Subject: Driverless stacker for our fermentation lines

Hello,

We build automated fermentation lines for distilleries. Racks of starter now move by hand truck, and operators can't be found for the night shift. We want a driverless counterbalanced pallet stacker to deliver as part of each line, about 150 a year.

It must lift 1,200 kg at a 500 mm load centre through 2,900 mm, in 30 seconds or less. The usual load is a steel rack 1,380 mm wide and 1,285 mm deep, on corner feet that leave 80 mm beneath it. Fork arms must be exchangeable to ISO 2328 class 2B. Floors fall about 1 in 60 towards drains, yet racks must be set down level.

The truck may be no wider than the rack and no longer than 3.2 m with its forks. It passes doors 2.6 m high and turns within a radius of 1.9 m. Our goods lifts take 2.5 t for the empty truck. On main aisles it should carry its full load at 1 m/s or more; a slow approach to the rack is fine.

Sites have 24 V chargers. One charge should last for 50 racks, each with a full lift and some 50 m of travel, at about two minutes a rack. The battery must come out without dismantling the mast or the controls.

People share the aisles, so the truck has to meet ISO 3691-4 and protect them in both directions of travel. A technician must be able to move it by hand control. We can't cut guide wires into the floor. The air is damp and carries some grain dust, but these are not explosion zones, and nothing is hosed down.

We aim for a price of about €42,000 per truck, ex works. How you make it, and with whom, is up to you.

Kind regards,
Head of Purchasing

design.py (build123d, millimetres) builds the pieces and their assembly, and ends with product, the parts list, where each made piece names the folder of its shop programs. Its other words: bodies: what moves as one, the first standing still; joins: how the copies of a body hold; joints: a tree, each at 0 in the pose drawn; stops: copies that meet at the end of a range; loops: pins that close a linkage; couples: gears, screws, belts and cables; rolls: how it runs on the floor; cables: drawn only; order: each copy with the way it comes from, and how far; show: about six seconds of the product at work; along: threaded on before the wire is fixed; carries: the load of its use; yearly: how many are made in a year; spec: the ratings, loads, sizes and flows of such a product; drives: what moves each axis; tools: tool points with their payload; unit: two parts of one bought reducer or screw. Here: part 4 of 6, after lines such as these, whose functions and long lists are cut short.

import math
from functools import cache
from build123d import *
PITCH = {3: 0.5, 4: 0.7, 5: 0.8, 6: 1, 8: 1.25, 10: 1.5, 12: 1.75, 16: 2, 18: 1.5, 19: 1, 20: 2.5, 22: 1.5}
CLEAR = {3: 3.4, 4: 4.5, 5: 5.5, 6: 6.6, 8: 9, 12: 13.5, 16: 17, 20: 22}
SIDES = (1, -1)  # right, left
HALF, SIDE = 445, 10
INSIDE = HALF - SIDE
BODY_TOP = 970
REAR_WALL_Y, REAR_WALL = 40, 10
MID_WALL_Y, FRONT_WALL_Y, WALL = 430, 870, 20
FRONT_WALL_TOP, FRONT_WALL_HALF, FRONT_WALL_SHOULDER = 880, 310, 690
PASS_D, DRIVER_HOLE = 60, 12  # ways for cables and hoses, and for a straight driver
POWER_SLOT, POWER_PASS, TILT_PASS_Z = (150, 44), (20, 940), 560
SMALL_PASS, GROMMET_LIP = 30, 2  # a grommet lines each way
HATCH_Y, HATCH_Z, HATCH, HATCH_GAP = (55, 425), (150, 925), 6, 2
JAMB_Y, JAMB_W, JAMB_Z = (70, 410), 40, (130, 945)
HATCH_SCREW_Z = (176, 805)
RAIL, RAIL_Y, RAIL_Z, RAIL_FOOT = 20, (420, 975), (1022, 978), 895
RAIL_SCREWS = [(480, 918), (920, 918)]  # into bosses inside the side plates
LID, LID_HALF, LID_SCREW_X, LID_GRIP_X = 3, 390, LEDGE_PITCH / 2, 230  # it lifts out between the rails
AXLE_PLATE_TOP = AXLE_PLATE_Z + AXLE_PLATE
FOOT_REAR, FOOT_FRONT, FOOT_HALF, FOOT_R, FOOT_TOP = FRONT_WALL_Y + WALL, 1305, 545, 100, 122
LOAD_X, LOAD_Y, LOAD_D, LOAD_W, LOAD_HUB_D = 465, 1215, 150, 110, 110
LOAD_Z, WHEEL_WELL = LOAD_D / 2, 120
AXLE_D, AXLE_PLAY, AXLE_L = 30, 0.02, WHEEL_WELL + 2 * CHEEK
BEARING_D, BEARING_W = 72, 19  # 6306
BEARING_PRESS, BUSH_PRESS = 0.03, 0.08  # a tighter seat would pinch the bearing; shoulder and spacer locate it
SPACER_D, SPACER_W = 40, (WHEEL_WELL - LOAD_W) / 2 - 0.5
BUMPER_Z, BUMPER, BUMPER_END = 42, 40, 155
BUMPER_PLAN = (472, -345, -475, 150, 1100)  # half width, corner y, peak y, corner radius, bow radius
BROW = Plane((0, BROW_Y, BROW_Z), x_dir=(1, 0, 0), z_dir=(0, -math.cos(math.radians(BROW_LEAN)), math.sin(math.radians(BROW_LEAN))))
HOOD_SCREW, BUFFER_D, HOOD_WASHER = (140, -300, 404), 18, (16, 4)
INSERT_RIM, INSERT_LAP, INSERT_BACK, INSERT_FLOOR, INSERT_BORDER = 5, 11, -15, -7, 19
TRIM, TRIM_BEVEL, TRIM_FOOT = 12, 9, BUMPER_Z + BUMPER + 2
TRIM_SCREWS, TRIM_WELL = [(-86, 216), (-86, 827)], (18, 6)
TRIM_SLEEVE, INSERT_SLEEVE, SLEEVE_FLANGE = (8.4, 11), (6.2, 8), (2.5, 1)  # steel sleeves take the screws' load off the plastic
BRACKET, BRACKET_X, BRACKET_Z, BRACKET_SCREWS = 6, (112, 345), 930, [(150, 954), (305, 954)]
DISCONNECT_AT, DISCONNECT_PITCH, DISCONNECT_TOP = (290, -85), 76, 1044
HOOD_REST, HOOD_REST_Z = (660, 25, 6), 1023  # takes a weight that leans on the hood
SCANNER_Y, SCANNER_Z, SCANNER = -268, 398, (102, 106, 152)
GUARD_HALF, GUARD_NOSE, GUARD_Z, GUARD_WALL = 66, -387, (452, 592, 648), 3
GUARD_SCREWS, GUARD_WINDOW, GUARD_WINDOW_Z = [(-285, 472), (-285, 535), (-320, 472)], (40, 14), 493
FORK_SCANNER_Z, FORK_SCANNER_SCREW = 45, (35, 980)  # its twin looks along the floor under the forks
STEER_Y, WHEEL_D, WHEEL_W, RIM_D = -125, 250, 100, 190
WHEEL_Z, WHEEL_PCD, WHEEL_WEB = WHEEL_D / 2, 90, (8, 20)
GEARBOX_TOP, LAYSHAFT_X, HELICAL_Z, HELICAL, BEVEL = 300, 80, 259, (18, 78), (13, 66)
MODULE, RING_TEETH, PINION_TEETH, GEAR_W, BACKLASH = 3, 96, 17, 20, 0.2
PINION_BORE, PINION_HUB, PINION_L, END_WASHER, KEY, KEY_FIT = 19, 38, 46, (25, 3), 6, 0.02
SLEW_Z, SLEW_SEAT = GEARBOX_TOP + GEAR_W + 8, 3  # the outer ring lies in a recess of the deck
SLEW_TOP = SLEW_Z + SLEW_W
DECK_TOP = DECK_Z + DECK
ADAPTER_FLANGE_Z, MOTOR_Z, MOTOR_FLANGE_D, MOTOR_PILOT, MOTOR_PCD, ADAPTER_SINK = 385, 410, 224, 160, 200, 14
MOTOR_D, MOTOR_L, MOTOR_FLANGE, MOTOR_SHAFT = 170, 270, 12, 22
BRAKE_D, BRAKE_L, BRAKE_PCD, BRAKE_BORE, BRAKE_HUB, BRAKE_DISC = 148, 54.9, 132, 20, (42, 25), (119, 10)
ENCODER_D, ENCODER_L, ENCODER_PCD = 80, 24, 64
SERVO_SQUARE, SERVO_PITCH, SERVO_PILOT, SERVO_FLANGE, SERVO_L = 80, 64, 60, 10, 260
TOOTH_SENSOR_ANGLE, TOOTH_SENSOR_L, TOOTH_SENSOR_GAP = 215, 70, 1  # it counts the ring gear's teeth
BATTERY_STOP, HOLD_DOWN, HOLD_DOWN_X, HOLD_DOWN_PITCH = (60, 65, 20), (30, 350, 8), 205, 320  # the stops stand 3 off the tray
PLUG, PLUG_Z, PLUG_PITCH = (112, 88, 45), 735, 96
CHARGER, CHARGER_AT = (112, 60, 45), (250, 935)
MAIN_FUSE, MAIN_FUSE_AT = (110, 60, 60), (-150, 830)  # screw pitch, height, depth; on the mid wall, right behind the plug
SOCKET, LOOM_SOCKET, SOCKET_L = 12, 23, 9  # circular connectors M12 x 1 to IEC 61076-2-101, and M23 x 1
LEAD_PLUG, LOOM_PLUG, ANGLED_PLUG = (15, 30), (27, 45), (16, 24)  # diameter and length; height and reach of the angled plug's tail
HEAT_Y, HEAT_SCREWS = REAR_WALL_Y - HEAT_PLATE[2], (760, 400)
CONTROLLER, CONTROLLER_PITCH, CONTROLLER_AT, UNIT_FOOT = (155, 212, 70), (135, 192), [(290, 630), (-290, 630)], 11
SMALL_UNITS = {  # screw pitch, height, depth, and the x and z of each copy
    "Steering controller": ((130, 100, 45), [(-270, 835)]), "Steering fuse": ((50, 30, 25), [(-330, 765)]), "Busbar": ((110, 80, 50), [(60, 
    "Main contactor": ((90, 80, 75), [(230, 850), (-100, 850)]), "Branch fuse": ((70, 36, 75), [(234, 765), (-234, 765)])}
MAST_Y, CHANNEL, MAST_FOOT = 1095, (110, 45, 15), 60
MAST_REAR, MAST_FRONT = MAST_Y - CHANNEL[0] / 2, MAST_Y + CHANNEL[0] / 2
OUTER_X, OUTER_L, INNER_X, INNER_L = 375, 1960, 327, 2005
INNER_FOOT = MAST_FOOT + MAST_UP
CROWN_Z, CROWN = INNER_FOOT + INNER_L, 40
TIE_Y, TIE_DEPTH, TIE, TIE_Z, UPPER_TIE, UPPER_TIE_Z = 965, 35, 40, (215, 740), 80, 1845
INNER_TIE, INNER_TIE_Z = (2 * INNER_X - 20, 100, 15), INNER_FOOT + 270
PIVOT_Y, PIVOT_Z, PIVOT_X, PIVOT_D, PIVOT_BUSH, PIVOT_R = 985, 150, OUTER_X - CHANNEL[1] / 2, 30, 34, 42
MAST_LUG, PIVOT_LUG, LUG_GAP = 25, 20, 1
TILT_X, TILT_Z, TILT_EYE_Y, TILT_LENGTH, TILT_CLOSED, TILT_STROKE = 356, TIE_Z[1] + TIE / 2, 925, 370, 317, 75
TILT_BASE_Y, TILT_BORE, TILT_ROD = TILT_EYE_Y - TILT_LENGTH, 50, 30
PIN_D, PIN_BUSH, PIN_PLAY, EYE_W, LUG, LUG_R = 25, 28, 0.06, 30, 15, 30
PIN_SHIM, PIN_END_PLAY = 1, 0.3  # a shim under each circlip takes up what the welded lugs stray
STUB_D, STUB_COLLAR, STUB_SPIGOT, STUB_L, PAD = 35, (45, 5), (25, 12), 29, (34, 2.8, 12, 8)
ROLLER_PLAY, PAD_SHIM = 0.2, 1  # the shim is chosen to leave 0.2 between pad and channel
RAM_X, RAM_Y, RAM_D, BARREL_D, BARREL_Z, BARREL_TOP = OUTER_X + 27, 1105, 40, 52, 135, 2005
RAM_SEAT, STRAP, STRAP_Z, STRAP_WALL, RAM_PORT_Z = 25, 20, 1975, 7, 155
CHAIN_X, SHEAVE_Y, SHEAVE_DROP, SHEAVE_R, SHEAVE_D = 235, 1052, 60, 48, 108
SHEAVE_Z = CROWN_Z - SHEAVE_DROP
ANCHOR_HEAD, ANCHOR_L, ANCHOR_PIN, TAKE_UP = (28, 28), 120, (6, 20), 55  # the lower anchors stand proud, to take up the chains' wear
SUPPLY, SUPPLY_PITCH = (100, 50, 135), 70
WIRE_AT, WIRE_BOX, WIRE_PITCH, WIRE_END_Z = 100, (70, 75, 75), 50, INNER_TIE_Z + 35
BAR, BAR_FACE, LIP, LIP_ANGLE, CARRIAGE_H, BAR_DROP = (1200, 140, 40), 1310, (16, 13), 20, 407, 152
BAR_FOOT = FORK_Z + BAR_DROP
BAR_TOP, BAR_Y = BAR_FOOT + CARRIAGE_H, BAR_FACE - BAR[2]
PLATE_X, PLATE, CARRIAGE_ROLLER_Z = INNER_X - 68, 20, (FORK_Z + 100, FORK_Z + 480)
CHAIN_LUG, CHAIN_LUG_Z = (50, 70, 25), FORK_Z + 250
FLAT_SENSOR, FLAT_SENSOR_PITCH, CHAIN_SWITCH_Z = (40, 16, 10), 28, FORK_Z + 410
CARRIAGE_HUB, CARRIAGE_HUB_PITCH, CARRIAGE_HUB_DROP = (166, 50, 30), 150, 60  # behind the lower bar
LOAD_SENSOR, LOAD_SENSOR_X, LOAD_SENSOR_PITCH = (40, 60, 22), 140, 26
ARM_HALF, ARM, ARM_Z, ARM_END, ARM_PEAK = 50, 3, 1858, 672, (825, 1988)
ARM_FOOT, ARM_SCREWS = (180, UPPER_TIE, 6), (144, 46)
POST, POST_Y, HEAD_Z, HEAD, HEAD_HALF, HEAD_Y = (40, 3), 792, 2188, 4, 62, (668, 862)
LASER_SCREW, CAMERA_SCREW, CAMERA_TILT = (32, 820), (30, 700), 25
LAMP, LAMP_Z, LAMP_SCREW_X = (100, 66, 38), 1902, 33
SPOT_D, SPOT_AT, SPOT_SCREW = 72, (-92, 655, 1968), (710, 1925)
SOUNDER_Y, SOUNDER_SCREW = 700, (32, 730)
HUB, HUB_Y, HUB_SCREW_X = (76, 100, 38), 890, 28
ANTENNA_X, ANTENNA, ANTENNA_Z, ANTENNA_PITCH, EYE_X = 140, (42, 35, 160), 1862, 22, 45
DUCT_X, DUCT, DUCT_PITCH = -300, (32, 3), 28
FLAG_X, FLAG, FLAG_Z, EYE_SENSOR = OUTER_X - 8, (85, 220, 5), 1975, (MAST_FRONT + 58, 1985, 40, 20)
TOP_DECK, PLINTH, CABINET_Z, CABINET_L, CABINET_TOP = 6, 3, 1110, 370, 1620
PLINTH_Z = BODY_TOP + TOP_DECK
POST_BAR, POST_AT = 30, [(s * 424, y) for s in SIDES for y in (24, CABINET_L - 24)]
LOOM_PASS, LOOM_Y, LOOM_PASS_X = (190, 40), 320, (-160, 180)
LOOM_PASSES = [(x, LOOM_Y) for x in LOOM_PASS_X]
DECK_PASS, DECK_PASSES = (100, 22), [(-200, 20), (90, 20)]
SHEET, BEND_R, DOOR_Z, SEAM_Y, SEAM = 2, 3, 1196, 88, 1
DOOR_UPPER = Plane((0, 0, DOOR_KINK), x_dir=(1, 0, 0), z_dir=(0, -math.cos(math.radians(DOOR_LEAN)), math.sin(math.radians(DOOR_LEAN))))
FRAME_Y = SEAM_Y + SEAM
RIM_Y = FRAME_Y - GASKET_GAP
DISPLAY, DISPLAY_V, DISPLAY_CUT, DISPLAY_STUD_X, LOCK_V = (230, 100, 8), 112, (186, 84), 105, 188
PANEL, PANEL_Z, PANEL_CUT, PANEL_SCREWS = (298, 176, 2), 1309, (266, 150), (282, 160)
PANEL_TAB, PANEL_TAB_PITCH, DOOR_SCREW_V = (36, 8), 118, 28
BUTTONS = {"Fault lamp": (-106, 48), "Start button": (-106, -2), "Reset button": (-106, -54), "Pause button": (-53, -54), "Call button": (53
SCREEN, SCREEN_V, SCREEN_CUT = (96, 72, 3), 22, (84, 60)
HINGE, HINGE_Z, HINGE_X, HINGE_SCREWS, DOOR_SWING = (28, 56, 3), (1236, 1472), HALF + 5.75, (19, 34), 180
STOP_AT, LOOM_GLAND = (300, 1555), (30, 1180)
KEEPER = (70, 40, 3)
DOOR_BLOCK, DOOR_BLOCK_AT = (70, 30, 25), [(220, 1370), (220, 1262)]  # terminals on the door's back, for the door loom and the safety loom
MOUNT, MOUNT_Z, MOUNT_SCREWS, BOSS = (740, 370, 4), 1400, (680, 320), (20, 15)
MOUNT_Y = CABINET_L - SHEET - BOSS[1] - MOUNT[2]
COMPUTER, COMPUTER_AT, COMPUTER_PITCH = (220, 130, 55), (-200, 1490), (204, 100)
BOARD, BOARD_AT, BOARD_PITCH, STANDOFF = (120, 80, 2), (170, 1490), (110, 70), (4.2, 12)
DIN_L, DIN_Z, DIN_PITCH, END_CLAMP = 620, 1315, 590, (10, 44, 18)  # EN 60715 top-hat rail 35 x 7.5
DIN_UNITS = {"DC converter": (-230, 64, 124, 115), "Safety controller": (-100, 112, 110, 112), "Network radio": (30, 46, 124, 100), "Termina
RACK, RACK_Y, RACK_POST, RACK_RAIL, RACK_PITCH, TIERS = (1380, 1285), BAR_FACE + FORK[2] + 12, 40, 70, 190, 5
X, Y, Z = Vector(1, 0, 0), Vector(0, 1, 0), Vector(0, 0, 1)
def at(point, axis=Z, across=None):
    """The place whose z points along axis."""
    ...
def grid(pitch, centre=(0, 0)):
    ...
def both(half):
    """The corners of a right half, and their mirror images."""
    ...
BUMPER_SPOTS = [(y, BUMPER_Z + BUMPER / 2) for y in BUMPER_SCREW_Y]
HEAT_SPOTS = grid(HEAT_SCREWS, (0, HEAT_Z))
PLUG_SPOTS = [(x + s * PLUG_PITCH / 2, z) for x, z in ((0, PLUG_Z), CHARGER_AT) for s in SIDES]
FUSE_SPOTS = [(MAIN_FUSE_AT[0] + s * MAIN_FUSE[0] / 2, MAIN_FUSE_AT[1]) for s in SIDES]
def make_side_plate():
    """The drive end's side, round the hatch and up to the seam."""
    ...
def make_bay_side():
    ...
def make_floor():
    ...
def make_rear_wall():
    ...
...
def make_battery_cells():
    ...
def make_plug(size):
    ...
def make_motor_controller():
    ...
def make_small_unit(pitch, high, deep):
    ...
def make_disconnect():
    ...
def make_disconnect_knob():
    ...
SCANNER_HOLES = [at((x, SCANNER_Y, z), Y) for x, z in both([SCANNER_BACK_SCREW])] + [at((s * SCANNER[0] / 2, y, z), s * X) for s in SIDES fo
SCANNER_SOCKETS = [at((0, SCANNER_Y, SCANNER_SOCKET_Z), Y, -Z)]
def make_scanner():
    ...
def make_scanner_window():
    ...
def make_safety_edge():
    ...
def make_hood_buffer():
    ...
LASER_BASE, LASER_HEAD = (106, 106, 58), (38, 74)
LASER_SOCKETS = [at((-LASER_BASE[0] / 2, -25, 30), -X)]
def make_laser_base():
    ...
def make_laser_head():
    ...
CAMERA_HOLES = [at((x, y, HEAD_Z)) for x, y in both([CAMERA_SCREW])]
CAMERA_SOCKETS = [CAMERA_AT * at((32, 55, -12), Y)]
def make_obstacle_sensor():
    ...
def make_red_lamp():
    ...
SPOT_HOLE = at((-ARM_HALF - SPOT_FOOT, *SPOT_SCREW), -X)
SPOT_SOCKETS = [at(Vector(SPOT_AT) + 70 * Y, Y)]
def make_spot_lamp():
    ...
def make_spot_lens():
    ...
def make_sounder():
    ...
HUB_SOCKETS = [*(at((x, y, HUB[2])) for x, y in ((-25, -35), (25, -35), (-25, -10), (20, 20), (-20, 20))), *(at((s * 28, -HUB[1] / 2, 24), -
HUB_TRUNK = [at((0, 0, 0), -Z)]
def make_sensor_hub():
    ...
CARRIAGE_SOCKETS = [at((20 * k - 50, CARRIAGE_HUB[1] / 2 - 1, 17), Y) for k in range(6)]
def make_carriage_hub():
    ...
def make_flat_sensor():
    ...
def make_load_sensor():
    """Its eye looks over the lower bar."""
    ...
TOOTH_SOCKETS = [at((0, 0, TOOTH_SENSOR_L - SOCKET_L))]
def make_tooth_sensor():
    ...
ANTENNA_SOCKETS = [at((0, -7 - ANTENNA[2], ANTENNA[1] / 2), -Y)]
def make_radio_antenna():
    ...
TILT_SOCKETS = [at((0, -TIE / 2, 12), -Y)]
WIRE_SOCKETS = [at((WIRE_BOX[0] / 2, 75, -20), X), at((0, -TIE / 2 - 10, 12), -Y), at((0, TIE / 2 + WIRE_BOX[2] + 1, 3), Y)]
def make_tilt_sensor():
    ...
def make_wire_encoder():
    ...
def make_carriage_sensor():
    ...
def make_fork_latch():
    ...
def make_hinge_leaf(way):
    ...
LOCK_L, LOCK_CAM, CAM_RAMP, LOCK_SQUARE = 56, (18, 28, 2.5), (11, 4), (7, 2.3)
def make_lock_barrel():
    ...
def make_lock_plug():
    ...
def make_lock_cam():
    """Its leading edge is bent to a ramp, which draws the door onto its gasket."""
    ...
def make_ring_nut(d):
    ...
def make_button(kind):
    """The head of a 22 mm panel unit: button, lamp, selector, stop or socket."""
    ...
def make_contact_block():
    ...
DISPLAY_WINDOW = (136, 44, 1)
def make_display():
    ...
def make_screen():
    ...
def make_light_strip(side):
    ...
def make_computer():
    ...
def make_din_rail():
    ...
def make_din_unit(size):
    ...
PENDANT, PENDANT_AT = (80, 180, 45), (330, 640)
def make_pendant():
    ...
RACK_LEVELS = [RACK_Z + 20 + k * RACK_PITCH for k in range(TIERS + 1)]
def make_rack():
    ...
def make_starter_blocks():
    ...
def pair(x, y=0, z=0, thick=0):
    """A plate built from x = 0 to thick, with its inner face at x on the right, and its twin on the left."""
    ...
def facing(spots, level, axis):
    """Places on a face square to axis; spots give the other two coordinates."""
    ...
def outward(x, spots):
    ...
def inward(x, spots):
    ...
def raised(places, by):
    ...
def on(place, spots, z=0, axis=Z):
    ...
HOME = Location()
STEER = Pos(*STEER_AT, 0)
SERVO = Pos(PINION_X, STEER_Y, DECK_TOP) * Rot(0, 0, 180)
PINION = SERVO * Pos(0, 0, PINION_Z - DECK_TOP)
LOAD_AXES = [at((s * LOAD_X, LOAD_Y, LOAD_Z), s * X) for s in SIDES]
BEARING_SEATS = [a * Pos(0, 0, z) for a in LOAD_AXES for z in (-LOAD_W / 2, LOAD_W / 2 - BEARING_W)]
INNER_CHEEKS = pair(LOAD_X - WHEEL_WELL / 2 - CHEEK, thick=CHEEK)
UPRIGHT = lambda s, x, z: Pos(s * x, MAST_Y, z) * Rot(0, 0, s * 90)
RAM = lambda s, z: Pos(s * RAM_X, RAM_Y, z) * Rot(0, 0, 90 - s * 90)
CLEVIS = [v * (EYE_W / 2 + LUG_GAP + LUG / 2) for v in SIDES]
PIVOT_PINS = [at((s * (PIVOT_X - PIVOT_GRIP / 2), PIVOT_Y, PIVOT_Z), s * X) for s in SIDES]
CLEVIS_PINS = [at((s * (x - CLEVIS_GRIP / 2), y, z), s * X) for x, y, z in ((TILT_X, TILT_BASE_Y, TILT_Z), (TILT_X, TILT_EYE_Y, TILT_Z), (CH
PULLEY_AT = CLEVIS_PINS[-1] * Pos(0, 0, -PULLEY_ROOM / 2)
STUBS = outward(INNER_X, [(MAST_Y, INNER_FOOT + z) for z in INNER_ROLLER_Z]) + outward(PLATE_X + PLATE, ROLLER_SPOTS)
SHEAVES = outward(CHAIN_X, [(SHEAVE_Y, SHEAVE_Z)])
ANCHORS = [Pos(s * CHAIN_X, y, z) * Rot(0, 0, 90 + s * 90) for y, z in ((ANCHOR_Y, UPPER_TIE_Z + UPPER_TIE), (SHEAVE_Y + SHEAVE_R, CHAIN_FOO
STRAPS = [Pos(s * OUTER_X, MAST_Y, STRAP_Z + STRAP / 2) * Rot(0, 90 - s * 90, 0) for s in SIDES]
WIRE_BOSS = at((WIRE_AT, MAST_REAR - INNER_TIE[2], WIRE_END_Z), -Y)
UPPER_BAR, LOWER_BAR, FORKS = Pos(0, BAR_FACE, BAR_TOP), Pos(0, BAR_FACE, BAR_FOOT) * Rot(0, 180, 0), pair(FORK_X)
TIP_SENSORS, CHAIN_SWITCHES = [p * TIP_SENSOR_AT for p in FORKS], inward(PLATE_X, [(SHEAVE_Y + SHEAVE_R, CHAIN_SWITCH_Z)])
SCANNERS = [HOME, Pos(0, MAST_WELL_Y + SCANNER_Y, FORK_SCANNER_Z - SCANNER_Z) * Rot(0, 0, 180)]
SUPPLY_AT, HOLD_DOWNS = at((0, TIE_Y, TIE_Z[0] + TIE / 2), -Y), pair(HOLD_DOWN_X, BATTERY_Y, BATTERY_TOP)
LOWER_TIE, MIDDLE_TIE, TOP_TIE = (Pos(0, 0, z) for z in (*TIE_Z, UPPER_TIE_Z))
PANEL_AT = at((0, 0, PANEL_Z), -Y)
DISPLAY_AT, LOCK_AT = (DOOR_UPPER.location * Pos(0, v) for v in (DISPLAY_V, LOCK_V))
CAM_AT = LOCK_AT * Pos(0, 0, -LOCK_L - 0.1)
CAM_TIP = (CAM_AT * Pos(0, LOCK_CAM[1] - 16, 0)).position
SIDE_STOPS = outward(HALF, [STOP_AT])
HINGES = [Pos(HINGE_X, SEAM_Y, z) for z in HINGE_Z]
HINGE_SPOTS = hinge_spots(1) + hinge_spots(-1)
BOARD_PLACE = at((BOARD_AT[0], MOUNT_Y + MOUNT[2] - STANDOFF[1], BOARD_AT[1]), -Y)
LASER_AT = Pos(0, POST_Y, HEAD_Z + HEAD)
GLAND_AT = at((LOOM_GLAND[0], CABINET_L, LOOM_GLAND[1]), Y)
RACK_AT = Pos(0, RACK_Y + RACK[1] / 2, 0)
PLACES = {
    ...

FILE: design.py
    "Hold-down": HOLD_DOWNS, "Hold-down screw": [p for bar in HOLD_DOWNS for p in on(bar, HOLD_DOWN_SPOTS, HOLD_DOWN[2])],
    "Main fuse": facing([MAIN_FUSE_AT], MID_WALL_Y, -Y), "Fuse screw": facing(FUSE_SPOTS, MID_WALL_Y - UNIT_FOOT, -Y),
    "Battery plug": facing([(0, PLUG_Z)], MID_WALL_Y + WALL, Y), "Charging socket": facing([CHARGER_AT], MID_WALL_Y + WALL, Y), "Plug screw": facing(PLUG_SPOTS, MID_WALL_Y + WALL + 8, Y),

    "Slewing outer ring": [STEER * Pos(0, 0, SLEW_Z)], "Slewing inner ring": [STEER * Pos(0, 0, SLEW_Z)],
    "Slewing screw": facing(RING_SPOTS, DECK_TOP, Z),
    "Ring gear": [STEER * Pos(0, 0, GEARBOX_TOP)],
    "Gear stop": [STEER * Pos(0, 0, GEARBOX_TOP) * GEAR_STOP],
    "Deck stop": facing(STOP_SPOTS, DECK_TOP, Z),
    "Gearbox housing": [STEER], "Gearbox input": [STEER], "Gearbox layshaft": [STEER * Pos(LAYSHAFT_X, 0, 0)], "Gearbox output": [STEER * WHEEL_AXIS],
    "Drive rim": [STEER * WHEEL_AXIS], "Drive tyre": [STEER * WHEEL_AXIS],
    "Wheel screw": on(STEER * WHEEL_AXIS, WHEEL_SPOTS, WHEEL_WEB[0], -Z),
    "Motor adapter": [STEER * Pos(0, 0, SLEW_TOP)],
    "Adapter screw": on(STEER, INNER_SPOTS, MOTOR_Z - ADAPTER_SINK),
    "Traction stator": [STEER * Pos(0, 0, MOTOR_Z)], "Traction rotor": [STEER * Pos(0, 0, MOTOR_Z)],
    "Shaft key": [STEER * Pos(MOTOR_SHAFT / 2 - KEY_SEAT, 0, MOTOR_KEY_Z), PINION * Pos(PINION_BORE / 2 - KEY_SEAT, 0, PINION_L / 2), STEER * Pos(BRAKE_BORE / 2 - KEY_SEAT, 0, BRAKE_KEY_Z)],
    "Motor screw": on(STEER, MOTOR_SPOTS, MOTOR_Z + MOTOR_FLANGE),
    "Brake body": [STEER * Pos(0, 0, BRAKE_Z)], "Brake disc": [STEER * Pos(0, 0, BRAKE_Z + AIR_GAP)],
    "Brake screw": on(STEER, BRAKE_SPOTS, BRAKE_Z + BRAKE_L),
    "Traction encoder": [STEER * Pos(0, 0, BRAKE_Z + BRAKE_L)],
    "Encoder screw": on(STEER, ENCODER_SPOTS, BRAKE_Z + BRAKE_L + ENCODER_L),
    "Steering servo": [SERVO], "Steering shaft": [SERVO], "Pinion": [PINION],
    "End washer": on(PINION, [(0, 0)], 0, -Z), "Pinion screw": on(PINION, [(0, 0)], -END_WASHER[1], -Z),
    "Steering sensor": facing([TOOTH_SENSOR_AT], GEARBOX_TOP + GEAR_W + TOOTH_SENSOR_GAP, Z), "Sensor nut": facing([TOOTH_SENSOR_AT], DECK_TOP, Z),
    "Servo screw": facing(SERVO_SPOTS, DECK_TOP + SERVO_FLANGE, Z),

    "Wheel hub": LOAD_AXES, "Load tyre": LOAD_AXES, "Wheel axle": LOAD_AXES,
    "Bearing inner ring": BEARING_SEATS, "Bearing outer ring": BEARING_SEATS,
    "Bearing spacer": raised(LOAD_AXES, BEARING_W - LOAD_W / 2),
    "Wheel spacer": [a * Pos(0, 0, z) for a in LOAD_AXES for z in (-LOAD_W / 2 - SPACER_W, LOAD_W / 2)],
    "Axle screw": [p * AXLE_LOCK * Pos(0, 0, LOAD_Z + (AXLE_D - AXLE_PLAY) / 2 - 2 + 30 - FOOT_TOP) for p in INNER_CHEEKS],

    "Outer upright": [UPRIGHT(s, OUTER_X, MAST_FOOT) for s in SIDES],
    "Mast tie": [LOWER_TIE, MIDDLE_TIE], "Upper tie": [TOP_TIE],
    "Mast lug": pair(PIVOT_X, PIVOT_Y, PIVOT_Z),
    "Tilt lug": [p * Rot(180, 0, 0) for v in CLEVIS for p in pair(TILT_X + v, TILT_EYE_Y, TILT_Z)],
    "Ram seat": [RAM(s, BARREL_Z - RAM_SEAT) for s in SIDES], "Ram strap": STRAPS,
    "Strap screw": [p * STRAP_SEATS[0] for p in STRAPS], "Ear screw": [p * STRAP_SEATS[1] for p in STRAPS],
    "Sensor flag": [Pos(FLAG_X, 0, 0)],
    "Pivot bush": outward(PIVOT_X - MAST_LUG / 2, [(PIVOT_Y, PIVOT_Z)]),
    "Pivot pin": PIVOT_PINS, "Pivot shim": raised(PIVOT_PINS, PIVOT_GRIP), "Pivot circlip": raised(PIVOT_PINS, PIVOT_GRIP + PIN_SHIM + PIN_END_PLAY + 0.05),
    "Clevis pin": CLEVIS_PINS[:-1], "Clevis shim": raised(CLEVIS_PINS, CLEVIS_GRIP), "Clevis circlip": raised(CLEVIS_PINS, CLEVIS_GRIP + PIN_SHIM + PIN_END_PLAY + 0.05),
    "Tilt barrel": pair(TILT_X, TILT_BASE_Y, TILT_Z), "Tilt rod": pair(TILT_X, TILT_EYE_Y, TILT_Z),
    "Ram barrel": pair(RAM_X, RAM_Y, BARREL_Z), "Ram rod": pair(RAM_X, RAM_Y, CROWN_Z), "Burst valve": [p * RAM_PORT for p in pair(RAM_X, RAM_Y, BARREL_Z)],
    "Ram nut": facing(RAM_SPOTS, BARREL_Z - RAM_SEAT, -Z), "Ram screw": facing(RAM_SPOTS, CROWN_Z + CROWN, Z),
    "Inner upright": [UPRIGHT(s, INNER_X, INNER_FOOT) for s in SIDES],
    "Crossmember": [Pos(0, 0, CROWN_Z)], "Inner tie": [Pos(0, MAST_REAR, INNER_TIE_Z)], "Wire boss": [WIRE_BOSS], "Boss screw": raised([WIRE_BOSS], BOSS[1]),
    "Sheave lug": [p * Rot(-90, 0, 0) for v in CLEVIS for p in pair(CHAIN_X + v, SHEAVE_Y, SHEAVE_Z)],
    "Sheave": SHEAVES, "Sheave bush": raised(SHEAVES, -EYE_W / 2), "Lead pulley": [PULLEY_AT], "Pulley pin": raised([PULLEY_AT], -PULLEY_ROOM / 2),
    "Roller stub": STUBS, "Roller race": raised(STUBS, STUB_COLLAR[1]), "Mast roller": raised(STUBS, STUB_COLLAR[1]), "Roller circlip": raised(STUBS, STUB_CLIP_Z + 0.05),
    "Pad shim": raised(STUBS, STUB_L), "Roller pad": raised(STUBS, STUB_L + PAD_SHIM),
    "Chain anchor": ANCHORS, "Chain end": raised(ANCHORS, ANCHOR_PIN[1]), "Anchor pin": [p * ANCHOR_CROSS for p in ANCHORS], "Split pin": [p * ANCHOR_CROSS * SPLIT_HOLE for p in ANCHORS],
    "Anchor nut": [p * at((0, 0, -grip - k * NUT[16][1]), -Z) for p, grip in zip(ANCHORS, [UPPER_TIE] * 2 + [TAKE_UP + CHAIN_LUG[2]] * 2) for k in (0, 1)] + raised(ANCHORS[2:], -TAKE_UP),
    "Carriage bar": [UPPER_BAR], "Lower bar": [LOWER_BAR], "Fork stop": [UPPER_BAR * p for p in FORK_STOP_HOLES],
    "Carriage hub": facing([(0, BAR_FOOT + BAR[1] - CARRIAGE_HUB_DROP)], BAR_Y, -Y), "Hub screw": raised([LOWER_BAR * p for p in CARRIAGE_HUB_HOLES], 8),
    "Load sensor": facing([(LOAD_SENSOR_X, BAR_FOOT + BAR[1])], BAR_Y, -Y), "Load sensor screw": raised([LOWER_BAR * p for p in LOAD_SENSOR_HOLES], LOAD_SENSOR[2]),
    "Tip sensor": TIP_SENSORS, "Chain switch": CHAIN_SWITCHES, "Switch screw": [p for unit in TIP_SENSORS + CHAIN_SWITCHES for p in on(unit, FLAT_SENSOR_SPOTS, FLAT_SENSOR[2])],
    "Roller plate": pair(PLATE_X, thick=PLATE),
    "Chain lug": [Pos(s * PLATE_X, SHEAVE_Y + SHEAVE_R, CHAIN_LUG_Z) * Rot(0, 0, 90 - s * 90) for s in SIDES],
    "Fork": FORKS, "Fork latch": [p * LATCH_HOLE for p in FORKS],
    "Supply block": [SUPPLY_AT], "Pressure sensor": [SUPPLY_AT * GAUGE_PORT], "Supply screw": raised([LOWER_TIE * p for p in SUPPLY_HOLES], SUPPLY[1]),
    "Wire encoder": [LOWER_TIE * at((WIRE_AT, TIE_Y, TIE / 2), -Y)], "Tilt sensor": [LOWER_TIE * at((-WIRE_AT, TIE_Y, TIE / 2), -Y)], "Wire screw": raised([LOWER_TIE * p for p in WIRE_HOLES], 10),
    "Cable rail": [Pos(DUCT_X, TIE_Y, 0)], "Cable rail screw": facing([(DUCT_X, z) for z in DUCT_SCREW_Z], TIE_Y - DUCT[1], -Y),
    "Radio antenna": [at((ANTENNA_X, TIE_Y, ANTENNA_Z), -Y)], "Antenna screw": raised([TOP_TIE * p for p in ANTENNA_HOLES], ANTENNA[1]),
    "Eye bolt": [TOP_TIE * EYE_HOLE],
    "Carriage sensor": [at((FLAG_X + FLAG[2], *EYE_SENSOR[:2]), X, Z)], "Sensor screw": facing(EYE_SENSOR_SPOTS, FLAG_X + FLAG[2] + EYE_SENSOR[3], X),

    "Arm foot": [Pos(0, TIE_Y, UPPER_TIE_Z + UPPER_TIE / 2)], "Arm channel": [HOME], "Arm side": [Pos(-ARM_HALF, 0, 0)], "Arm end": [Pos(0, ARM_END, 0)],
    "Arm post": [Pos(0, POST_Y, ARM_Z + ARM)], "Head plate": [Pos(0, 0, HEAD_Z)],
    "Arm screw": raised([TOP_TIE * p for p in ARM_HOLES], ARM_FOOT[2]), "Clip screw": ARM_SIDE_HOLES,
    "Laser base": [LASER_AT], "Laser head": raised([LASER_AT], LASER_BASE[2]),
    "Obstacle sensor": [HOME],
    "Red lamp": [at((0, ARM_END - ARM, LAMP_Z), -Y)],
    "Sounder": [at((0, SOUNDER_Y, ARM_Z), -Z)],
    "Spot lamp": [HOME], "Spot lens": raised([at(SPOT_AT, -Y)], 18), "Spot screw": [SPOT_HOLE], "Spot nut": facing([SPOT_SCREW], ARM - ARM_HALF, X),
    "Sensor hub": [Pos(0, HUB_Y, ARM_Z + ARM)],
    "Head screw": facing(both([LASER_SCREW]), HEAD_Z, -Z) + raised(CAMERA_HOLES, HEAD) + facing(HUB_SPOTS, ARM_Z, -Z),
    "Lamp screw": facing(LAMP_SPOTS, ARM_END, Y) + facing(SOUNDER_SPOTS, ARM_Z + ARM, Z),

    "Heat plate": [Pos(0, HEAT_Y, 0)], "Heat plate screw": facing(HEAT_SPOTS, HEAT_Y, -Y),
    "Motor controller": facing(CONTROLLER_AT, HEAT_Y, -Y),
    **{name: facing(spots, HEAT_Y, -Y) for name, (_, spots) in SMALL_UNITS.items()},
    "Controller screw": facing(CONTROLLER_SPOTS + UNIT_SPOTS, HEAT_Y - UNIT_FOOT, -Y),
    "Hood bracket": [HOME], "Bracket screw": facing(BRACKET_SCREWS, REAR_WALL_Y - BRACKET, -Y),
    "Disconnect switch": [Pos(*DISCONNECT_AT, BRACKET_Z + BRACKET)], "Disconnect screw": raised(DISCONNECT_HOLES, 8), "Disconnect knob": [Pos(*DISCONNECT_AT, DISCONNECT_TOP)],
    "Hood buffer": facing(BUFFER_SPOTS, DECK_TOP, Z), "Hood": [HOME], "Hood insert": [BROW.location],
    "Insert sleeve": INSERT_HOLES, "Insert screw": on(BROW.location, INSERT_SPOTS, INSERT_FLOOR + SLEEVE_FLANGE[1]),
    "Hood washer": raised(HOOD_HOLES, 0.5), "Hood screw": raised(HOOD_HOLES, HOOD_WASHER[1] + 0.5),
    "Right trim": [Pos(INSIDE, 0, 0)], "Left trim": [Pos(-INSIDE, 0, 0)], "Trim sleeve": outward(INSIDE, TRIM_SCREWS), "Trim screw": outward(INSIDE + TRIM - TRIM_WELL[1] + SLEEVE_FLANGE[1], TRIM_SCREWS),
    "Scanner bracket": [HOME], "Scanner": SCANNERS, "Scanner window": [p * Pos(0, SCANNER_Y - SCANNER[1] + SCANNER[0] / 2, SCANNER_Z) for p in SCANNERS], "Scanner guard": [HOME],
    "Scanner screw": raised([p * hole for p in SCANNERS for hole in SCANNER_HOLES[:2]], BRACKET), "Guard screw": outward(GUARD_HALF, GUARD_SCREWS),
    "Fork scanner bracket": [HOME], "Foot screw": facing(FOOT_SPOTS, DECK_TOP + BRACKET, Z) + facing(both([FORK_SCANNER_SCREW]), AXLE_PLATE_TOP + BRACKET, Z),
    "Bumper": [Pos(0, 0, BUMPER_Z)], "Bumper screw": outward(BUMPER_PLAN[0], BUMPER_SPOTS), "Safety edge": [Pos(0, 0, BUMPER_Z)],
    "Hatch": pair(INSIDE, thick=HATCH), "Hatch screw": outward(INSIDE + HATCH, [(y, z) for y in JAMB_Y for z in HATCH_SCREW_Z]),
    "Bay lid": [Pos(0, 0, FRONT_WALL_TOP)], "Lid screw": facing(LID_SPOTS, FRONT_WALL_TOP + LID, Z),
    "Bay rail": pair(INSIDE - BOSS[1] - RAIL, thick=RAIL), "Rail screw": inward(INSIDE - BOSS[1] - RAIL, RAIL_SCREWS),
    "Pendant": [Pos(*PENDANT_AT, FRONT_WALL_TOP + LID)],

    "Top deck": [Pos(0, 0, BODY_TOP)], "Plinth wall": [Pos(0, 0, PLINTH_Z)], "Plinth front": [Pos(0, CABINET_L, PLINTH_Z)], "Plinth cap": [Pos(0, 0, PLINTH_Z + PLINTH_H)], "Hood rest": [Pos(0, 0, HOOD_REST_Z)],
    "Deck grommet": facing(DECK_PASSES, BODY_TOP, Z), "Loom grommet": facing(LOOM_PASSES, BODY_TOP, Z), "Tray grommet": facing(LOOM_PASSES, CABINET_Z, Z),
    "Plinth post": facing(POST_AT, PLINTH_Z, Z), "Deck screw": facing(DECK_SCREW_SPOTS, PLINTH_Z, Z),
    "Cabinet shell": [HOME], "Cabinet tray": [HOME], "Door frame": [Pos(0, FRAME_Y, 0)], "Weld boss": facing(BOSS_SPOTS, CABINET_L - SHEET, -Y) + inward(INSIDE, RAIL_SCREWS),
    "Lock keeper": [Plane(CAM_TIP, x_dir=X, z_dir=DOOR_UPPER.z_dir).location * Pos(0, (ROOF_TOP - SHEET - CAM_TIP.Z - KEEPER[2] * DOOR_UPPER.z_dir.Z) / DOOR_UPPER.y_dir.Z - 0.15, 0.05)],
    "Cabinet screw": facing(POST_AT, CABINET_Z + SHEET, Z),
    "Mounting plate": [Pos(0, MOUNT_Y, 0)], "Mounting screw": facing(BOSS_SPOTS, MOUNT_Y, -Y),
    "Vehicle controller": facing([COMPUTER_AT], MOUNT_Y, -Y), "Computer screw": facing(COMPUTER_SPOTS, MOUNT_Y - 4, -Y), "DIN screw": facing(DIN_SPOTS, MOUNT_Y - 1, -Y),
    "Standoff": facing(BOARD_SPOTS, MOUNT_Y + MOUNT[2], -Y), "Driver board": [BOARD_PLACE], "Board screw": on(BOARD_PLACE, grid(BOARD_PITCH), BOARD[2]),
    "DIN rail": facing([(0, DIN_Z)], MOUNT_Y, -Y), **{name: facing([(size[0], DIN_Z)], MOUNT_Y, -Y) for name, size in DIN_UNITS.items()},
    "End clamp": facing([(x + s * (wide + END_CLAMP[0]) / 2, DIN_Z) for x, wide, *_ in DIN_UNITS.values() for s in SIDES], MOUNT_Y, -Y),
    "Stop button": SIDE_STOPS, "Stop contacts": inward(HALF - SHEET, [STOP_AT]),
    "Loom gland": [GLAND_AT], "Gland nut": [GLAND_AT * at((0, 0, -SHEET), -Z)],
    "Door": [HOME], "Door top": [HOME], "Door rim": [HOME], "Door gasket": [Pos(0, RIM_Y, 0)], "Hinge cheek": [Pos(HALF - SHEET, 0, 0)], "Door cheek": [Pos(-HALF, 0, 0)],
    "Fixed leaf": HINGES, "Door leaf": HINGES, "Hinge screw": facing(HINGE_SPOTS, HALF + HINGE[2], X), "Hinge nut": facing(HINGE_SPOTS, HALF - SHEET, -X),
    "Lock barrel": [LOCK_AT], "Lock plug": [LOCK_AT], "Lock nut": on(LOCK_AT, [(0, 0)], -SHEET, -Z), "Lock cam": [CAM_AT], "Cam screw": on(CAM_AT, [(0, 0)], -LOCK_CAM[2], -Z),
    "Display": [DISPLAY_AT], "Display window": [DISPLAY_AT * Pos(0, 8, DISPLAY[2])],
    "Button panel": [PANEL_AT], "Panel screw": on(PANEL_AT, PANEL_SPOTS, PANEL[2]) + on(DOOR_UPPER.location, [(0, DOOR_SCREW_V)]),  # the fifth holds a clip for the leads
    "Panel nut": on(PANEL_AT, PANEL_SPOTS, -SHEET, -Z) + on(DISPLAY_AT, both([(DISPLAY_STUD_X, 0), (0, DOOR_SCREW_V - DISPLAY_V)]), -SHEET, -Z),
    **{name: on(PANEL_AT, [spot], PANEL[2]) for name, spot in BUTTONS.items()},
    "Contact block": on(PANEL_AT, BUTTONS.values(), 0, -Z), "Status screen": on(PANEL_AT, [(0, SCREEN_V)], PANEL[2]),
    "Right light strip": [HOME], "Left light strip": [HOME], "Door terminals": facing(DOOR_BLOCK_AT, SHEET, Y),

    "Rack": [RACK_AT], "Starter blocks": [RACK_AT * Pos(0, 0, z + RACK_RAIL) for z in RACK_LEVELS[:-1]],
}

SOCKETS = {
    "Lead plug": {"Brake body": BRAKE_SOCKETS, "Traction encoder": ENCODER_SOCKETS, "Steering sensor": TOOTH_SOCKETS, "Laser base": LASER_SOCKETS, "Obstacle sensor": CAMERA_SOCKETS, "Spot lamp": SPOT_SOCKETS,
                  "Sensor hub": HUB_SOCKETS, "Wire encoder": WIRE_SOCKETS, "Tilt sensor": TILT_SOCKETS, "Pressure sensor": GAUGE_SOCKETS, "Carriage hub": CARRIAGE_SOCKETS},
    "Loom plug": {"Steering servo": SERVO_SOCKETS, "Sensor hub": HUB_TRUNK}, "Angled plug": {"Scanner": SCANNER_SOCKETS}, "Antenna plug": {"Radio antenna": ANTENNA_SOCKETS}}
PLUGGED = {plug: [(unit, place * p) for unit, spots in units.items() for place in PLACES[unit] for p in spots] for plug, units in SOCKETS.items()}
PLACES.update({plug: [place for _, place in found] for plug, found in PLUGGED.items()})

# Screws and nuts go in with medium thread locker, unless a second nut locks them or they hold a cover.
FASTENERS = {
    "Ballast bolt": ("ISO4017", 16, 180), "Plug screw": ("ISO4762", 6, 20), "Pump screw": ("ISO4762", 8, 20), "Block screw": ("ISO4762", 8, 80), "Valve screw": ("ISO4762", 5, 30),
    "Slewing screw": ("ISO4762", 8, 40), "Gear stop": ("ISO4762", 8, 16), "Deck stop": ("ISO4017", 16, 50), "Wheel screw": ("ISO4017", 12, 30), "Adapter screw": ("ISO4762", 8, 110),
    "Motor screw": ("ISO4762", 8, 25), "Brake screw": ("ISO4762", 6, 65), "Encoder screw": ("ISO4762", 4, 30), "Pinion screw": ("ISO4762", 6, 16), "Servo screw": ("ISO4762", 6, 25),
    "Axle screw": ("ISO4026", 8, 30), "Ram nut": ("ISO4032", 16), "Ram screw": ("ISO4762", 16, 65), "Anchor nut": ("ISO4032", 16), "Supply screw": ("ISO4762", 8, 65),
    "Wire screw": ("ISO4762", 6, 20), "Cable rail screw": ("ISO7380", 6, 16), "Antenna screw": ("ISO4762", 5, 45), "Sensor screw": ("ISO4762", 4, 25), "Arm screw": ("ISO4762", 8, 20),
    "Spot screw": ("ISO4762", 6, 40), "Head screw": ("ISO7380", 5, 12), "Lamp screw": ("ISO4762", 5, 10), "Heat plate screw": ("ISO4762", 8, 20), "Controller screw": ("ISO4762", 6, 20),
    "Bracket screw": ("ISO4762", 8, 16), "Disconnect screw": ("ISO4762", 6, 14), "Insert screw": ("ISO4762", 6, 16), "Hood screw": ("ISO7380", 6, 16), "Trim screw": ("ISO7380", 8, 16),
    "Scanner screw": ("ISO7380", 5, 12), "Guard screw": ("ISO7380", 5, 20), "Foot screw": ("ISO4762", 6, 16), "Bumper screw": ("ISO10642", 8, 35), "Hatch screw": ("ISO7380", 8, 16),
    "Lid screw": ("ISO7380", 8, 16), "Rail screw": ("ISO4762", 6, 30), "Deck screw": ("ISO4762", 8, 25), "Cabinet screw": ("ISO4762", 8, 20), "Mounting screw": ("ISO4762", 6, 16),
    "Computer screw": ("ISO4762", 4, 8), "Board screw": ("ISO7380", 3, 6), "Hinge screw": ("ISO7380", 5, 10), "Cam screw": ("ISO7380", 5, 10),
    "Panel screw": ("ISO7380", 4, 10), "Panel nut": ("ISO4032", 4), "DIN screw": ("ISO4762", 4, 5), "Strap screw": ("ISO4762", 6, 70), "Ear screw": ("ISO4762", 6, 20), "Boss screw": ("ISO7380", 6, 12),
    "Stack screw": ("ISO4762", 5, 70), "Hold-down screw": ("ISO4762", 8, 25), "Fuse screw": ("ISO4762", 6, 25), "Fork stop": ("ISO4762", 12, 20), "Hub screw": ("ISO4762", 4, 16),
    "Load sensor screw": ("ISO4762", 4, 30), "Switch screw": ("ISO7380", 4, 16), "Clip screw": ("ISO7380", 5, 8),
}


def fastener(name):
    return make_fastener(*FASTENERS[name])


def placed(name, piece):
    return [place * piece for place in PLACES[name]]


if __name__ == "__main__":
    assembly = Compound(children=[
        *placed("Floor", make_floor()),  # Floor
        *placed("Side plate", make_side_plate()),  # Side plate
        *placed("Bay side", make_bay_side()),  # Bay side
        *placed("Rear wall", make_rear_wall()),  # Rear wall
        *placed("Mid wall", make_mid_wall()),  # Mid wall
        *placed("Front wall", make_front_wall()),  # Front wall
        *placed("Jamb", make_jamb()),  # Jamb
        *placed("Ledge", make_ledge()),  # Ledge
        *placed("Battery stop", make_battery_stop()),  # Battery stop
        *placed("Trim lug", make_trim_lug()),  # Trim lug
        *placed("Axle plate", make_axle_plate()),  # Axle plate
        *placed("Outer cheek", make_outer_cheek()),  # Outer cheek
        *placed("Inner cheek", make_inner_cheek()),  # Inner cheek
        *placed("Wheel nose", make_wheel_nose()),  # Wheel nose
        *placed("Pivot lug", make_pivot_lug()),  # Pivot lug
        *placed("Cylinder lug", make_cylinder_lug()),  # Cylinder lug
        *placed("Drive deck", make_drive_deck()),  # Drive deck
        *placed("Deck gusset", make_deck_gusset()),  # Deck gusset
        *placed("Skirt", make_skirt()),  # Skirt
        *placed("Ballast slab", make_ballast_slab()),  # Ballast slab
        *placed("Pump tray", make_pump_tray()),  # Pump tray
        *placed("Wall grommet", make_grommet((PASS_D, PASS_D), WALL, 4)),  # Wall grommet
        *placed("Rear grommet", make_grommet((PASS_D, PASS_D), REAR_WALL, 4)),  # Rear grommet
        *placed("Small grommet", make_grommet((SMALL_PASS, SMALL_PASS), WALL, 3)),  # Small grommet
        *placed("Slot grommet", make_grommet(POWER_SLOT, REAR_WALL, 3)),  # Slot grommet
        *placed("Ballast bolt", fastener("Ballast bolt")),  # Ballast bolt
        *placed("Power unit", make_power_unit()),  # Power unit
        *placed("Oil tank", make_oil_tank()),  # Oil tank
        *placed("Pump screw", fastener("Pump screw")),  # Pump screw
        *placed("Valve block", make_valve_block()),  # Valve block
        *placed("Block screw", fastener("Block screw")),  # Block screw
        *placed("Lift valve", make_valve()),  # Lift valve
        *placed("Tilt valve", make_valve()),  # Tilt valve
        *placed("Valve screw", fastener("Valve screw")),  # Valve screw
        *placed("Counterbalance valve", make_counterbalance_valve()),  # Counterbalance valve
        *placed("Stack screw", fastener("Stack screw")),  # Stack screw
        *placed("Hose fitting", make_fitting()),  # Hose fitting
        *placed("Port plug", make_port_plug()),  # Port plug
        *placed("Hose elbow", make_fitting(-1)),  # Hose elbow
        *placed("Hose tee", make_fitting(*SIDES)),  # Hose tee
        *placed("Battery tray", make_battery_tray()),  # Battery tray
        *placed("Battery cells", make_battery_cells()),  # Battery cells
        *placed("Hold-down", make_hold_down()),  # Hold-down
        *placed("Hold-down screw", fastener("Hold-down screw")),  # Hold-down screw
        *placed("Main fuse", make_small_unit(*MAIN_FUSE)),  # Main fuse
        *placed("Fuse screw", fastener("Fuse screw")),  # Fuse screw
        *placed("Battery plug", make_plug(PLUG)),  # Battery plug
        *placed("Charging socket", make_plug(CHARGER)),  # Charging socket
        *placed("Plug screw", fastener("Plug screw")),  # Plug screw
        *placed("Slewing outer ring", make_slew_outer()),  # Slewing outer ring
        *placed("Slewing inner ring", make_slew_inner()),  # Slewing inner ring
        *placed("Slewing screw", fastener("Slewing screw")),  # Slewing screw
        *placed("Ring gear", make_ring_gear()),  # Ring gear
        *placed("Gear stop", fastener("Gear stop")),  # Gear stop
        *placed("Deck stop", fastener("Deck stop")),  # Deck stop
        *placed("Gearbox housing", make_gearbox_housing()),  # Gearbox housing
        *placed("Gearbox input", make_gearbox_input()),  # Gearbox input
        *placed("Gearbox layshaft", make_gearbox_layshaft()),  # Gearbox layshaft
        *placed("Gearbox output", make_gearbox_output()),  # Gearbox output
        *placed("Drive rim", make_drive_rim()),  # Drive rim
        *placed("Drive tyre", make_tyre(RIM_D, WHEEL_D, WHEEL_W)),  # Drive tyre
        *placed("Wheel screw", fastener("Wheel screw")),  # Wheel screw
        *placed("Motor adapter", make_motor_adapter()),  # Motor adapter
        *placed("Adapter screw", fastener("Adapter screw")),  # Adapter screw
        *placed("Traction stator", make_motor_stator()),  # Traction stator
        *placed("Traction rotor", make_motor_rotor()),  # Traction rotor
        *placed("Shaft key", make_key()),  # Shaft key
        *placed("Motor screw", fastener("Motor screw")),  # Motor screw
        *placed("Brake body", make_brake_body()),  # Brake body
        *placed("Brake disc", make_brake_disc()),  # Brake disc
        *placed("Brake screw", fastener("Brake screw")),  # Brake screw
        *placed("Traction encoder", make_encoder()),  # Traction encoder
        *placed("Encoder screw", fastener("Encoder screw")),  # Encoder screw
        *placed("Steering servo", make_servo_case()),  # Steering servo
        *placed("Steering shaft", make_servo_shaft()),  # Steering shaft
        *placed("Pinion", make_pinion()),  # Pinion
        *placed("Pinion screw", fastener("Pinion screw")),  # Pinion screw

        *placed("End washer", make_tube(CLEAR[6], *END_WASHER)),  # End washer
        *placed("Steering sensor", make_tooth_sensor()),  # Steering sensor
        *placed("Sensor nut", make_ring_nut(SOCKET)),  # Sensor nut
        *placed("Servo screw", fastener("Servo screw")),  # Servo screw
        *placed("Wheel hub", make_wheel_hub()),  # Wheel hub
        *placed("Load tyre", make_tyre(LOAD_HUB_D, LOAD_D, LOAD_W)),  # Load tyre
        *placed("Wheel axle", make_wheel_axle()),  # Wheel axle
        *placed("Bearing inner ring", make_bearing_ring(True)),  # Bearing inner ring
        *placed("Bearing outer ring", make_bearing_ring(False)),  # Bearing outer ring
        *placed("Bearing spacer", make_bearing_spacer()),  # Bearing spacer
        *placed("Wheel spacer", make_wheel_spacer()),  # Wheel spacer
        *placed("Axle screw", fastener("Axle screw")),  # Axle screw
        *placed("Outer upright", make_outer_upright()),  # Outer upright
        *placed("Mast tie", make_mast_tie()),  # Mast tie
        *placed("Upper tie", make_upper_tie()),  # Upper tie
        *placed("Mast lug", make_mast_lug()),  # Mast lug
        *placed("Tilt lug", make_tilt_lug()),  # Tilt lug
        *placed("Ram seat", make_ram_seat()),  # Ram seat
        *placed("Ram strap", make_ram_strap()),  # Ram strap
        *placed("Strap screw", fastener("Strap screw")),  # Strap screw
        *placed("Ear screw", fastener("Ear screw")),  # Ear screw
        *placed("Sensor flag", make_sensor_flag()),  # Sensor flag
        *placed("Pivot bush", make_tube(PIVOT_D, PIVOT_BUSH + BUSH_PRESS, MAST_LUG)),  # Pivot bush
        *placed("Pivot pin", make_pivot_pin()),  # Pivot pin
        *placed("Pivot shim", make_tube(PIVOT_D + 0.1, 42, PIN_SHIM)),  # Pivot shim
        *placed("Pivot circlip", make_circlip(PIVOT_D)),  # Pivot circlip
        *placed("Clevis pin", make_clevis_pin()),  # Clevis pin
        *placed("Clevis shim", make_tube(PIN_D + 0.1, 35, PIN_SHIM)),  # Clevis shim
        *placed("Clevis circlip", make_circlip(PIN_D)),  # Clevis circlip
        *placed("Tilt barrel", make_tilt_barrel()),  # Tilt barrel
        *placed("Tilt rod", make_tilt_rod()),  # Tilt rod
        *placed("Ram barrel", make_ram_barrel()),  # Ram barrel
        *placed("Ram rod", make_ram_rod()),  # Ram rod
        *placed("Burst valve", make_fitting(1)),  # Burst valve
        *placed("Ram nut", fastener("Ram nut")),  # Ram nut
        *placed("Ram screw", fastener("Ram screw")),  # Ram screw
        *placed("Inner upright", make_inner_upright()),  # Inner upright
        *placed("Crossmember", make_crossmember()),  # Crossmember
        *placed("Inner tie", make_inner_tie()),  # Inner tie
        *placed("Wire boss", make_weld_boss()),  # Wire boss
        *placed("Boss screw", fastener("Boss screw")),  # Boss screw
        *placed("Sheave lug", make_sheave_lug()),  # Sheave lug
        *placed("Sheave", make_sheave()),  # Sheave
        *placed("Sheave bush", make_tube(PIN_D, PIN_BUSH + BUSH_PRESS, EYE_W)),  # Sheave bush
        *placed("Lead pulley", make_lead_pulley()),  # Lead pulley
        *placed("Pulley pin", make_pulley_pin()),  # Pulley pin
        *placed("Roller stub", make_roller_stub()),  # Roller stub
        *placed("Roller race", make_roller_race()),  # Roller race
        *placed("Mast roller", make_mast_roller()),  # Mast roller
        *placed("Roller circlip", make_circlip(STUB_D)),  # Roller circlip
        *placed("Pad shim", make_tube(PAD[2] + 0.3, PAD[0], PAD_SHIM)),  # Pad shim
        *placed("Roller pad", make_roller_pad()),  # Roller pad
        *placed("Chain anchor", make_chain_anchor()),  # Chain anchor
        *placed("Chain end", make_chain_end()),  # Chain end
        *placed("Anchor pin", make_anchor_pin()),  # Anchor pin
        *placed("Split pin", make_split_pin()),  # Split pin
        *placed("Anchor nut", fastener("Anchor nut")),  # Anchor nut
        *placed("Carriage bar", make_carriage_bar()),  # Carriage bar
        *placed("Lower bar", make_lower_bar()),  # Lower bar
        *placed("Fork stop", fastener("Fork stop")),  # Fork stop
        *placed("Roller plate", make_roller_plate()),  # Roller plate
        *placed("Chain lug", make_chain_lug()),  # Chain lug
        *placed("Fork", make_fork()),  # Fork
        *placed("Fork latch", make_fork_latch()),  # Fork latch
        *placed("Tip sensor", make_flat_sensor()),  # Tip sensor
        *placed("Chain switch", make_flat_sensor()),  # Chain switch
        *placed("Switch screw", fastener("Switch screw")),  # Switch screw
        *placed("Load sensor", make_load_sensor()),  # Load sensor
        *placed("Load sensor screw", fastener("Load sensor screw")),  # Load sensor screw
        *placed("Carriage hub", make_carriage_hub()),  # Carriage hub
        *placed("Hub screw", fastener("Hub screw")),  # Hub screw
        *placed("Supply block", make_supply_block()),  # Supply block
        *placed("Pressure sensor", make_pressure_sensor()),  # Pressure sensor
        *placed("Supply screw", fastener("Supply screw")),  # Supply screw
        *placed("Wire encoder", make_wire_encoder()),  # Wire encoder
        *placed("Tilt sensor", make_tilt_sensor()),  # Tilt sensor
        *placed("Wire screw", fastener("Wire screw")),  # Wire screw
        *placed("Cable rail", make_cable_rail()),  # Cable rail
        *placed("Cable rail screw", fastener("Cable rail screw")),  # Cable rail screw
        *placed("Radio antenna", make_radio_antenna()),  # Radio antenna
        *placed("Antenna screw", fastener("Antenna screw")),  # Antenna screw
        *placed("Eye bolt", make_eye_bolt()),  # Eye bolt
        *placed("Carriage sensor", make_carriage_sensor()),  # Carriage sensor
        *placed("Sensor screw", fastener("Sensor screw")),  # Sensor screw
        *placed("Arm foot", make_arm_foot()),  # Arm foot
        *placed("Arm channel", make_arm_channel()),  # Arm channel
        *placed("Arm side", make_arm_side()),  # Arm side
        *placed("Arm end", make_arm_end()),  # Arm end
        *placed("Arm post", make_arm_post()),  # Arm post
        *placed("Head plate", make_head_plate()),  # Head plate
        *placed("Arm screw", fastener("Arm screw")),  # Arm screw
        *placed("Clip screw", fastener("Clip screw")),  # Clip screw
        *placed("Laser base", make_laser_base()),  # Laser base
        *placed("Laser head", make_laser_head()),  # Laser head
        *placed("Obstacle sensor", make_obstacle_sensor()),  # Obstacle sensor
        *placed("Red lamp", make_red_lamp()),  # Red lamp
        *placed("Sounder", make_sounder()),  # Sounder
        *placed("Spot lamp", make_spot_lamp()),  # Spot lamp
        *placed("Spot lens", make_spot_lens()),  # Spot lens
        *placed("Spot screw", fastener("Spot screw")),  # Spot screw
        *placed("Spot nut", make_clinch_nut(6)),  # Spot nut
        *placed("Sensor hub", make_sensor_hub()),  # Sensor hub
        *placed("Head screw", fastener("Head screw")),  # Head screw
        *placed("Lamp screw", fastener("Lamp screw")),  # Lamp screw
        *placed("Heat plate", make_heat_plate()),  # Heat plate
        *placed("Heat plate screw", fastener("Heat plate screw")),  # Heat plate screw
        *placed("Motor controller", make_motor_controller()),  # Motor controller
        *placed("Steering controller", make_small_unit(*SMALL_UNITS["Steering controller"][0])),  # Steering controller
        *placed("Main contactor", make_small_unit(*SMALL_UNITS["Main contactor"][0])),  # Main contactor
        *placed("Steering fuse", make_small_unit(*SMALL_UNITS["Steering fuse"][0])),  # Steering fuse
        *placed("Busbar", make_small_unit(*SMALL_UNITS["Busbar"][0])),  # Busbar
        *placed("Branch fuse", make_small_unit(*SMALL_UNITS["Branch fuse"][0])),  # Branch fuse
        *placed("Controller screw", fastener("Controller screw")),  # Controller screw
        *placed("Hood bracket", make_hood_bracket()),  # Hood bracket
        *placed("Bracket screw", fastener("Bracket screw")),  # Bracket screw
        *placed("Disconnect switch", make_disconnect()),  # Disconnect switch
        *placed("Disconnect screw", fastener("Disconnect screw")),  # Disconnect screw
        *placed("Disconnect knob", make_disconnect_knob()),  # Disconnect knob
        *placed("Hood buffer", make_hood_buffer()),  # Hood buffer
        *placed("Hood", make_hood()),  # Hood
        *placed("Hood insert", make_hood_insert()),  # Hood insert
        *placed("Insert sleeve", make_flanged_sleeve(*INSERT_SLEEVE, INSERT_FLOOR - INSERT_BACK)),  # Insert sleeve
        *placed("Insert screw", fastener("Insert screw")),  # Insert screw
        *placed("Hood washer", make_tube(6, *HOOD_WASHER)),  # Hood washer
        *placed("Hood screw", fastener("Hood screw")),  # Hood screw
        *placed("Right trim", make_right_trim()),  # Right trim
        *placed("Left trim", make_left_trim()),  # Left trim
        *placed("Trim sleeve", make_flanged_sleeve(*TRIM_SLEEVE, TRIM - TRIM_WELL[1])),  # Trim sleeve
        *placed("Trim screw", fastener("Trim screw")),  # Trim screw
        *placed("Scanner bracket", make_scanner_bracket()),  # Scanner bracket
        *placed("Scanner", make_scanner()),  # Scanner
        *placed("Scanner window", make_scanner_window()),  # Scanner window
        *placed("Scanner guard", make_scanner_guard()),  # Scanner guard
        *placed("Fork scanner bracket", make_fork_scanner_bracket()),  # Fork scanner bracket
        *placed("Scanner screw", fastener("Scanner screw")),  # Scanner screw
        *placed("Guard screw", fastener("Guard screw")),  # Guard screw
        *placed("Foot screw", fastener("Foot screw")),  # Foot screw
        *placed("Bumper", make_bumper()),  # Bumper
        *placed("Bumper screw", fastener("Bumper screw")),  # Bumper screw
        *placed("Safety edge", make_safety_edge()),  # Safety edge
        *placed("Hatch", make_hatch()),  # Hatch
        *placed("Hatch screw", fastener("Hatch screw")),  # Hatch screw
        *placed("Bay lid", make_bay_lid()),  # Bay lid
        *placed("Lid screw", fastener("Lid screw")),  # Lid screw
        *placed("Bay rail", make_bay_rail()),  # Bay rail
        *placed("Rail screw", fastener("Rail screw")),  # Rail screw
        *placed("Pendant", make_pendant()),  # Pendant
        *placed("Top deck", make_top_deck()),  # Top deck
        *placed("Plinth wall", make_plinth_wall()),  # Plinth wall
        *placed("Plinth front", make_plinth_front()),  # Plinth front
        *placed("Plinth cap", make_plinth_cap()),  # Plinth cap
        *placed("Hood rest", make_hood_rest()),  # Hood rest
        *placed("Deck grommet", make_grommet(DECK_PASS, TOP_DECK, 3)),  # Deck grommet
        *placed("Loom grommet", make_grommet(LOOM_PASS, TOP_DECK, 3)),  # Loom grommet
        *placed("Tray grommet", make_grommet(LOOM_PASS, SHEET, 3)),  # Tray grommet
        *placed("Plinth post", make_plinth_post()),  # Plinth post
        *placed("Deck screw", fastener("Deck screw")),  # Deck screw
        *placed("Cabinet shell", make_cabinet_shell()),  # Cabinet shell
        *placed("Cabinet tray", make_cabinet_tray()),  # Cabinet tray
        *placed("Door frame", make_door_frame()),  # Door frame
        *placed("Weld boss", make_weld_boss()),  # Weld boss
        *placed("Lock keeper", make_lock_keeper()),  # Lock keeper
        *placed("Cabinet screw", fastener("Cabinet screw")),  # Cabinet screw
        *placed("Mounting plate", make_mounting_plate()),  # Mounting plate
        *placed("Mounting screw", fastener("Mounting screw")),  # Mounting screw
        *placed("Vehicle controller", make_computer()),  # Vehicle controller
        *placed("Computer screw", fastener("Computer screw")),  # Computer screw
        *placed("DIN screw", fastener("DIN screw")),  # DIN screw
        *placed("Standoff", make_tube(3, *STANDOFF)),  # Standoff
        *placed("Driver board", make_driver_board()),  # Driver board
        *placed("Board screw", fastener("Board screw")),  # Board screw
        *placed("DIN rail", make_din_rail()),  # DIN rail
        *placed("DC converter", make_din_unit(DIN_UNITS["DC converter"][1:])),  # DC converter
        *placed("Safety controller", make_din_unit(DIN_UNITS["Safety controller"][1:])),  # Safety controller
        *placed("Network radio", make_din_unit(DIN_UNITS["Network radio"][1:])),  # Network radio
        *placed("Terminal row", make_din_unit(DIN_UNITS["Terminal row"][1:])),  # Terminal row
        *placed("End clamp", make_din_unit(END_CLAMP)),  # End clamp
        *placed("Stop button", make_button("stop")),  # Stop button
        *placed("Stop contacts", make_contact_block()),  # Stop contacts
        *placed("Loom gland", make_button("gland")),  # Loom gland
        *placed("Gland nut", make_ring_nut(22)),  # Gland nut
        *placed("Door", make_door()),  # Door
        *placed("Door top", make_door_top()),  # Door top
        *placed("Door rim", make_door_rim()),  # Door rim
        *placed("Door gasket", make_door_gasket()),  # Door gasket
        *placed("Hinge cheek", make_hinge_cheek()),  # Hinge cheek
        *placed("Door cheek", make_door_cheek()),  # Door cheek
        *placed("Fixed leaf", make_hinge_leaf(1)),  # Fixed leaf
        *placed("Door leaf", make_hinge_leaf(-1)),  # Door leaf
        *placed("Hinge screw", fastener("Hinge screw")),  # Hinge screw
        *placed("Hinge nut", make_clinch_nut(5)),  # Hinge nut
        *placed("Lock barrel", make_lock_barrel()),  # Lock barrel
        *placed("Lock plug", make_lock_plug()),  # Lock plug
        *placed("Lock nut", make_ring_nut(19)),  # Lock nut
        *placed("Lock cam", make_lock_cam()),  # Lock cam
        *placed("Cam screw", fastener("Cam screw")),  # Cam screw
        *placed("Display", make_display()),  # Display
        *placed("Display window", case(DISPLAY_WINDOW, 2)),  # Display window
        *placed("Button panel", make_button_panel()),  # Button panel
        *placed("Panel screw", fastener("Panel screw")),  # Panel screw
        *placed("Panel nut", fastener("Panel nut")),  # Panel nut
        *placed("Fault lamp", make_button("lamp")),  # Fault lamp
        *placed("Start button", make_button("lamp")),  # Start button
        *placed("Reset button", make_button("button")),  # Reset button
        *placed("Pause button", make_button("button")),  # Pause button
        *placed("Call button", make_button("button")),  # Call button
        *placed("Power switch", make_button("selector")),  # Power switch
        *placed("Mode switch", make_button("selector")),  # Mode switch
        *placed("Brake switch", make_button("selector")),  # Brake switch
        *placed("Pendant socket", make_button("socket")),  # Pendant socket
        *placed("Contact block", make_contact_block()),  # Contact block
        *placed("Status screen", make_screen()),  # Status screen
        *placed("Right light strip", make_light_strip(1)),  # Right light strip
        *placed("Left light strip", make_light_strip(-1)),  # Left light strip
        *placed("Door terminals", case(DOOR_BLOCK, 2, 1)),  # Door terminals
        *placed("Lead plug", make_lead_plug(SOCKET, LEAD_PLUG)),  # Lead plug
        *placed("Antenna plug", make_lead_plug(SOCKET, LEAD_PLUG)),  # Antenna plug
        *placed("Loom plug", make_lead_plug(LOOM_SOCKET, LOOM_PLUG)),  # Loom plug
        *placed("Angled plug", make_angled_plug()),  # Angled plug
        *placed("Rack", make_rack()),  # Rack
        *placed("Starter blocks", make_starter_blocks()),  # Starter blocks
    ])


# ---------------------------------------------------------------- the product

RED, BLACK, SLATE, GREY = "#ee3214 paint", "#1f2022 paint", "#3a3d42 paint", "#9a968e paint"
S355, S235, DC01 = "structural steel S355", "mild steel S235", "steel DC01"
ZINC, DARK = "zinc steel", "#202124 plastic"


def copies(*names):
    """The copies of pieces; "Name 1 3" takes only those numbers."""
    found = []
    for name in names:
        piece = name.rstrip("0123456789 ")
        found += [f"{piece}-{k}" for k in name[len(piece):].split() or range(1, len(PLACES[piece]) + 1)]
    return found


def made(material, finish, *names):
    return {name: {"folder": name.lower().replace(" ", "_").replace("-", "_"), "material": material, "finish": finish} for name in names}


def bought(what, finish, material, grams, *threads, **more):
    return {"bought": what, "finish": finish, "material": material, "grams": grams, **({"threads": [t for group in threads for t in group]} if threads else {}), **more}


def threads(places, d, depth, male=False, pitch=None):
    return [{"male": male, "d": d, "pitch": pitch or PITCH[d], "from": p.position, "to": (p * Pos(0, 0, -depth)).position} for p in places]


def socket_threads(places, d=SOCKET):
    return threads(raised(places, SOCKET_L), d, SOCKET_L, True, 1)


def plugs(*units):
    """The plugs that sit on units, each as "Name 3"."""
    return [f"{plug} {k}" for plug, found in PLUGGED.items() for k, (unit, _) in enumerate(found, 1) if unit in units]


def joined(how, many, few, blocks=False):
    """Joins each copy of many to one of few: in turn, or in blocks."""
    a, b = copies(many), copies(few)
    return [[name, b[k * len(b) // len(a) if blocks else k % len(b)], how] for k, name in enumerate(a)]


def put(names, way, travel):
    return [{"put": [names] if names[0] == "@" else copies(*names.split(" + ")), "from": way, "travel": travel}]


def carried(names, *path):
    return [{"put": [names] if names[0] == "@" else copies(names), "path": path}]
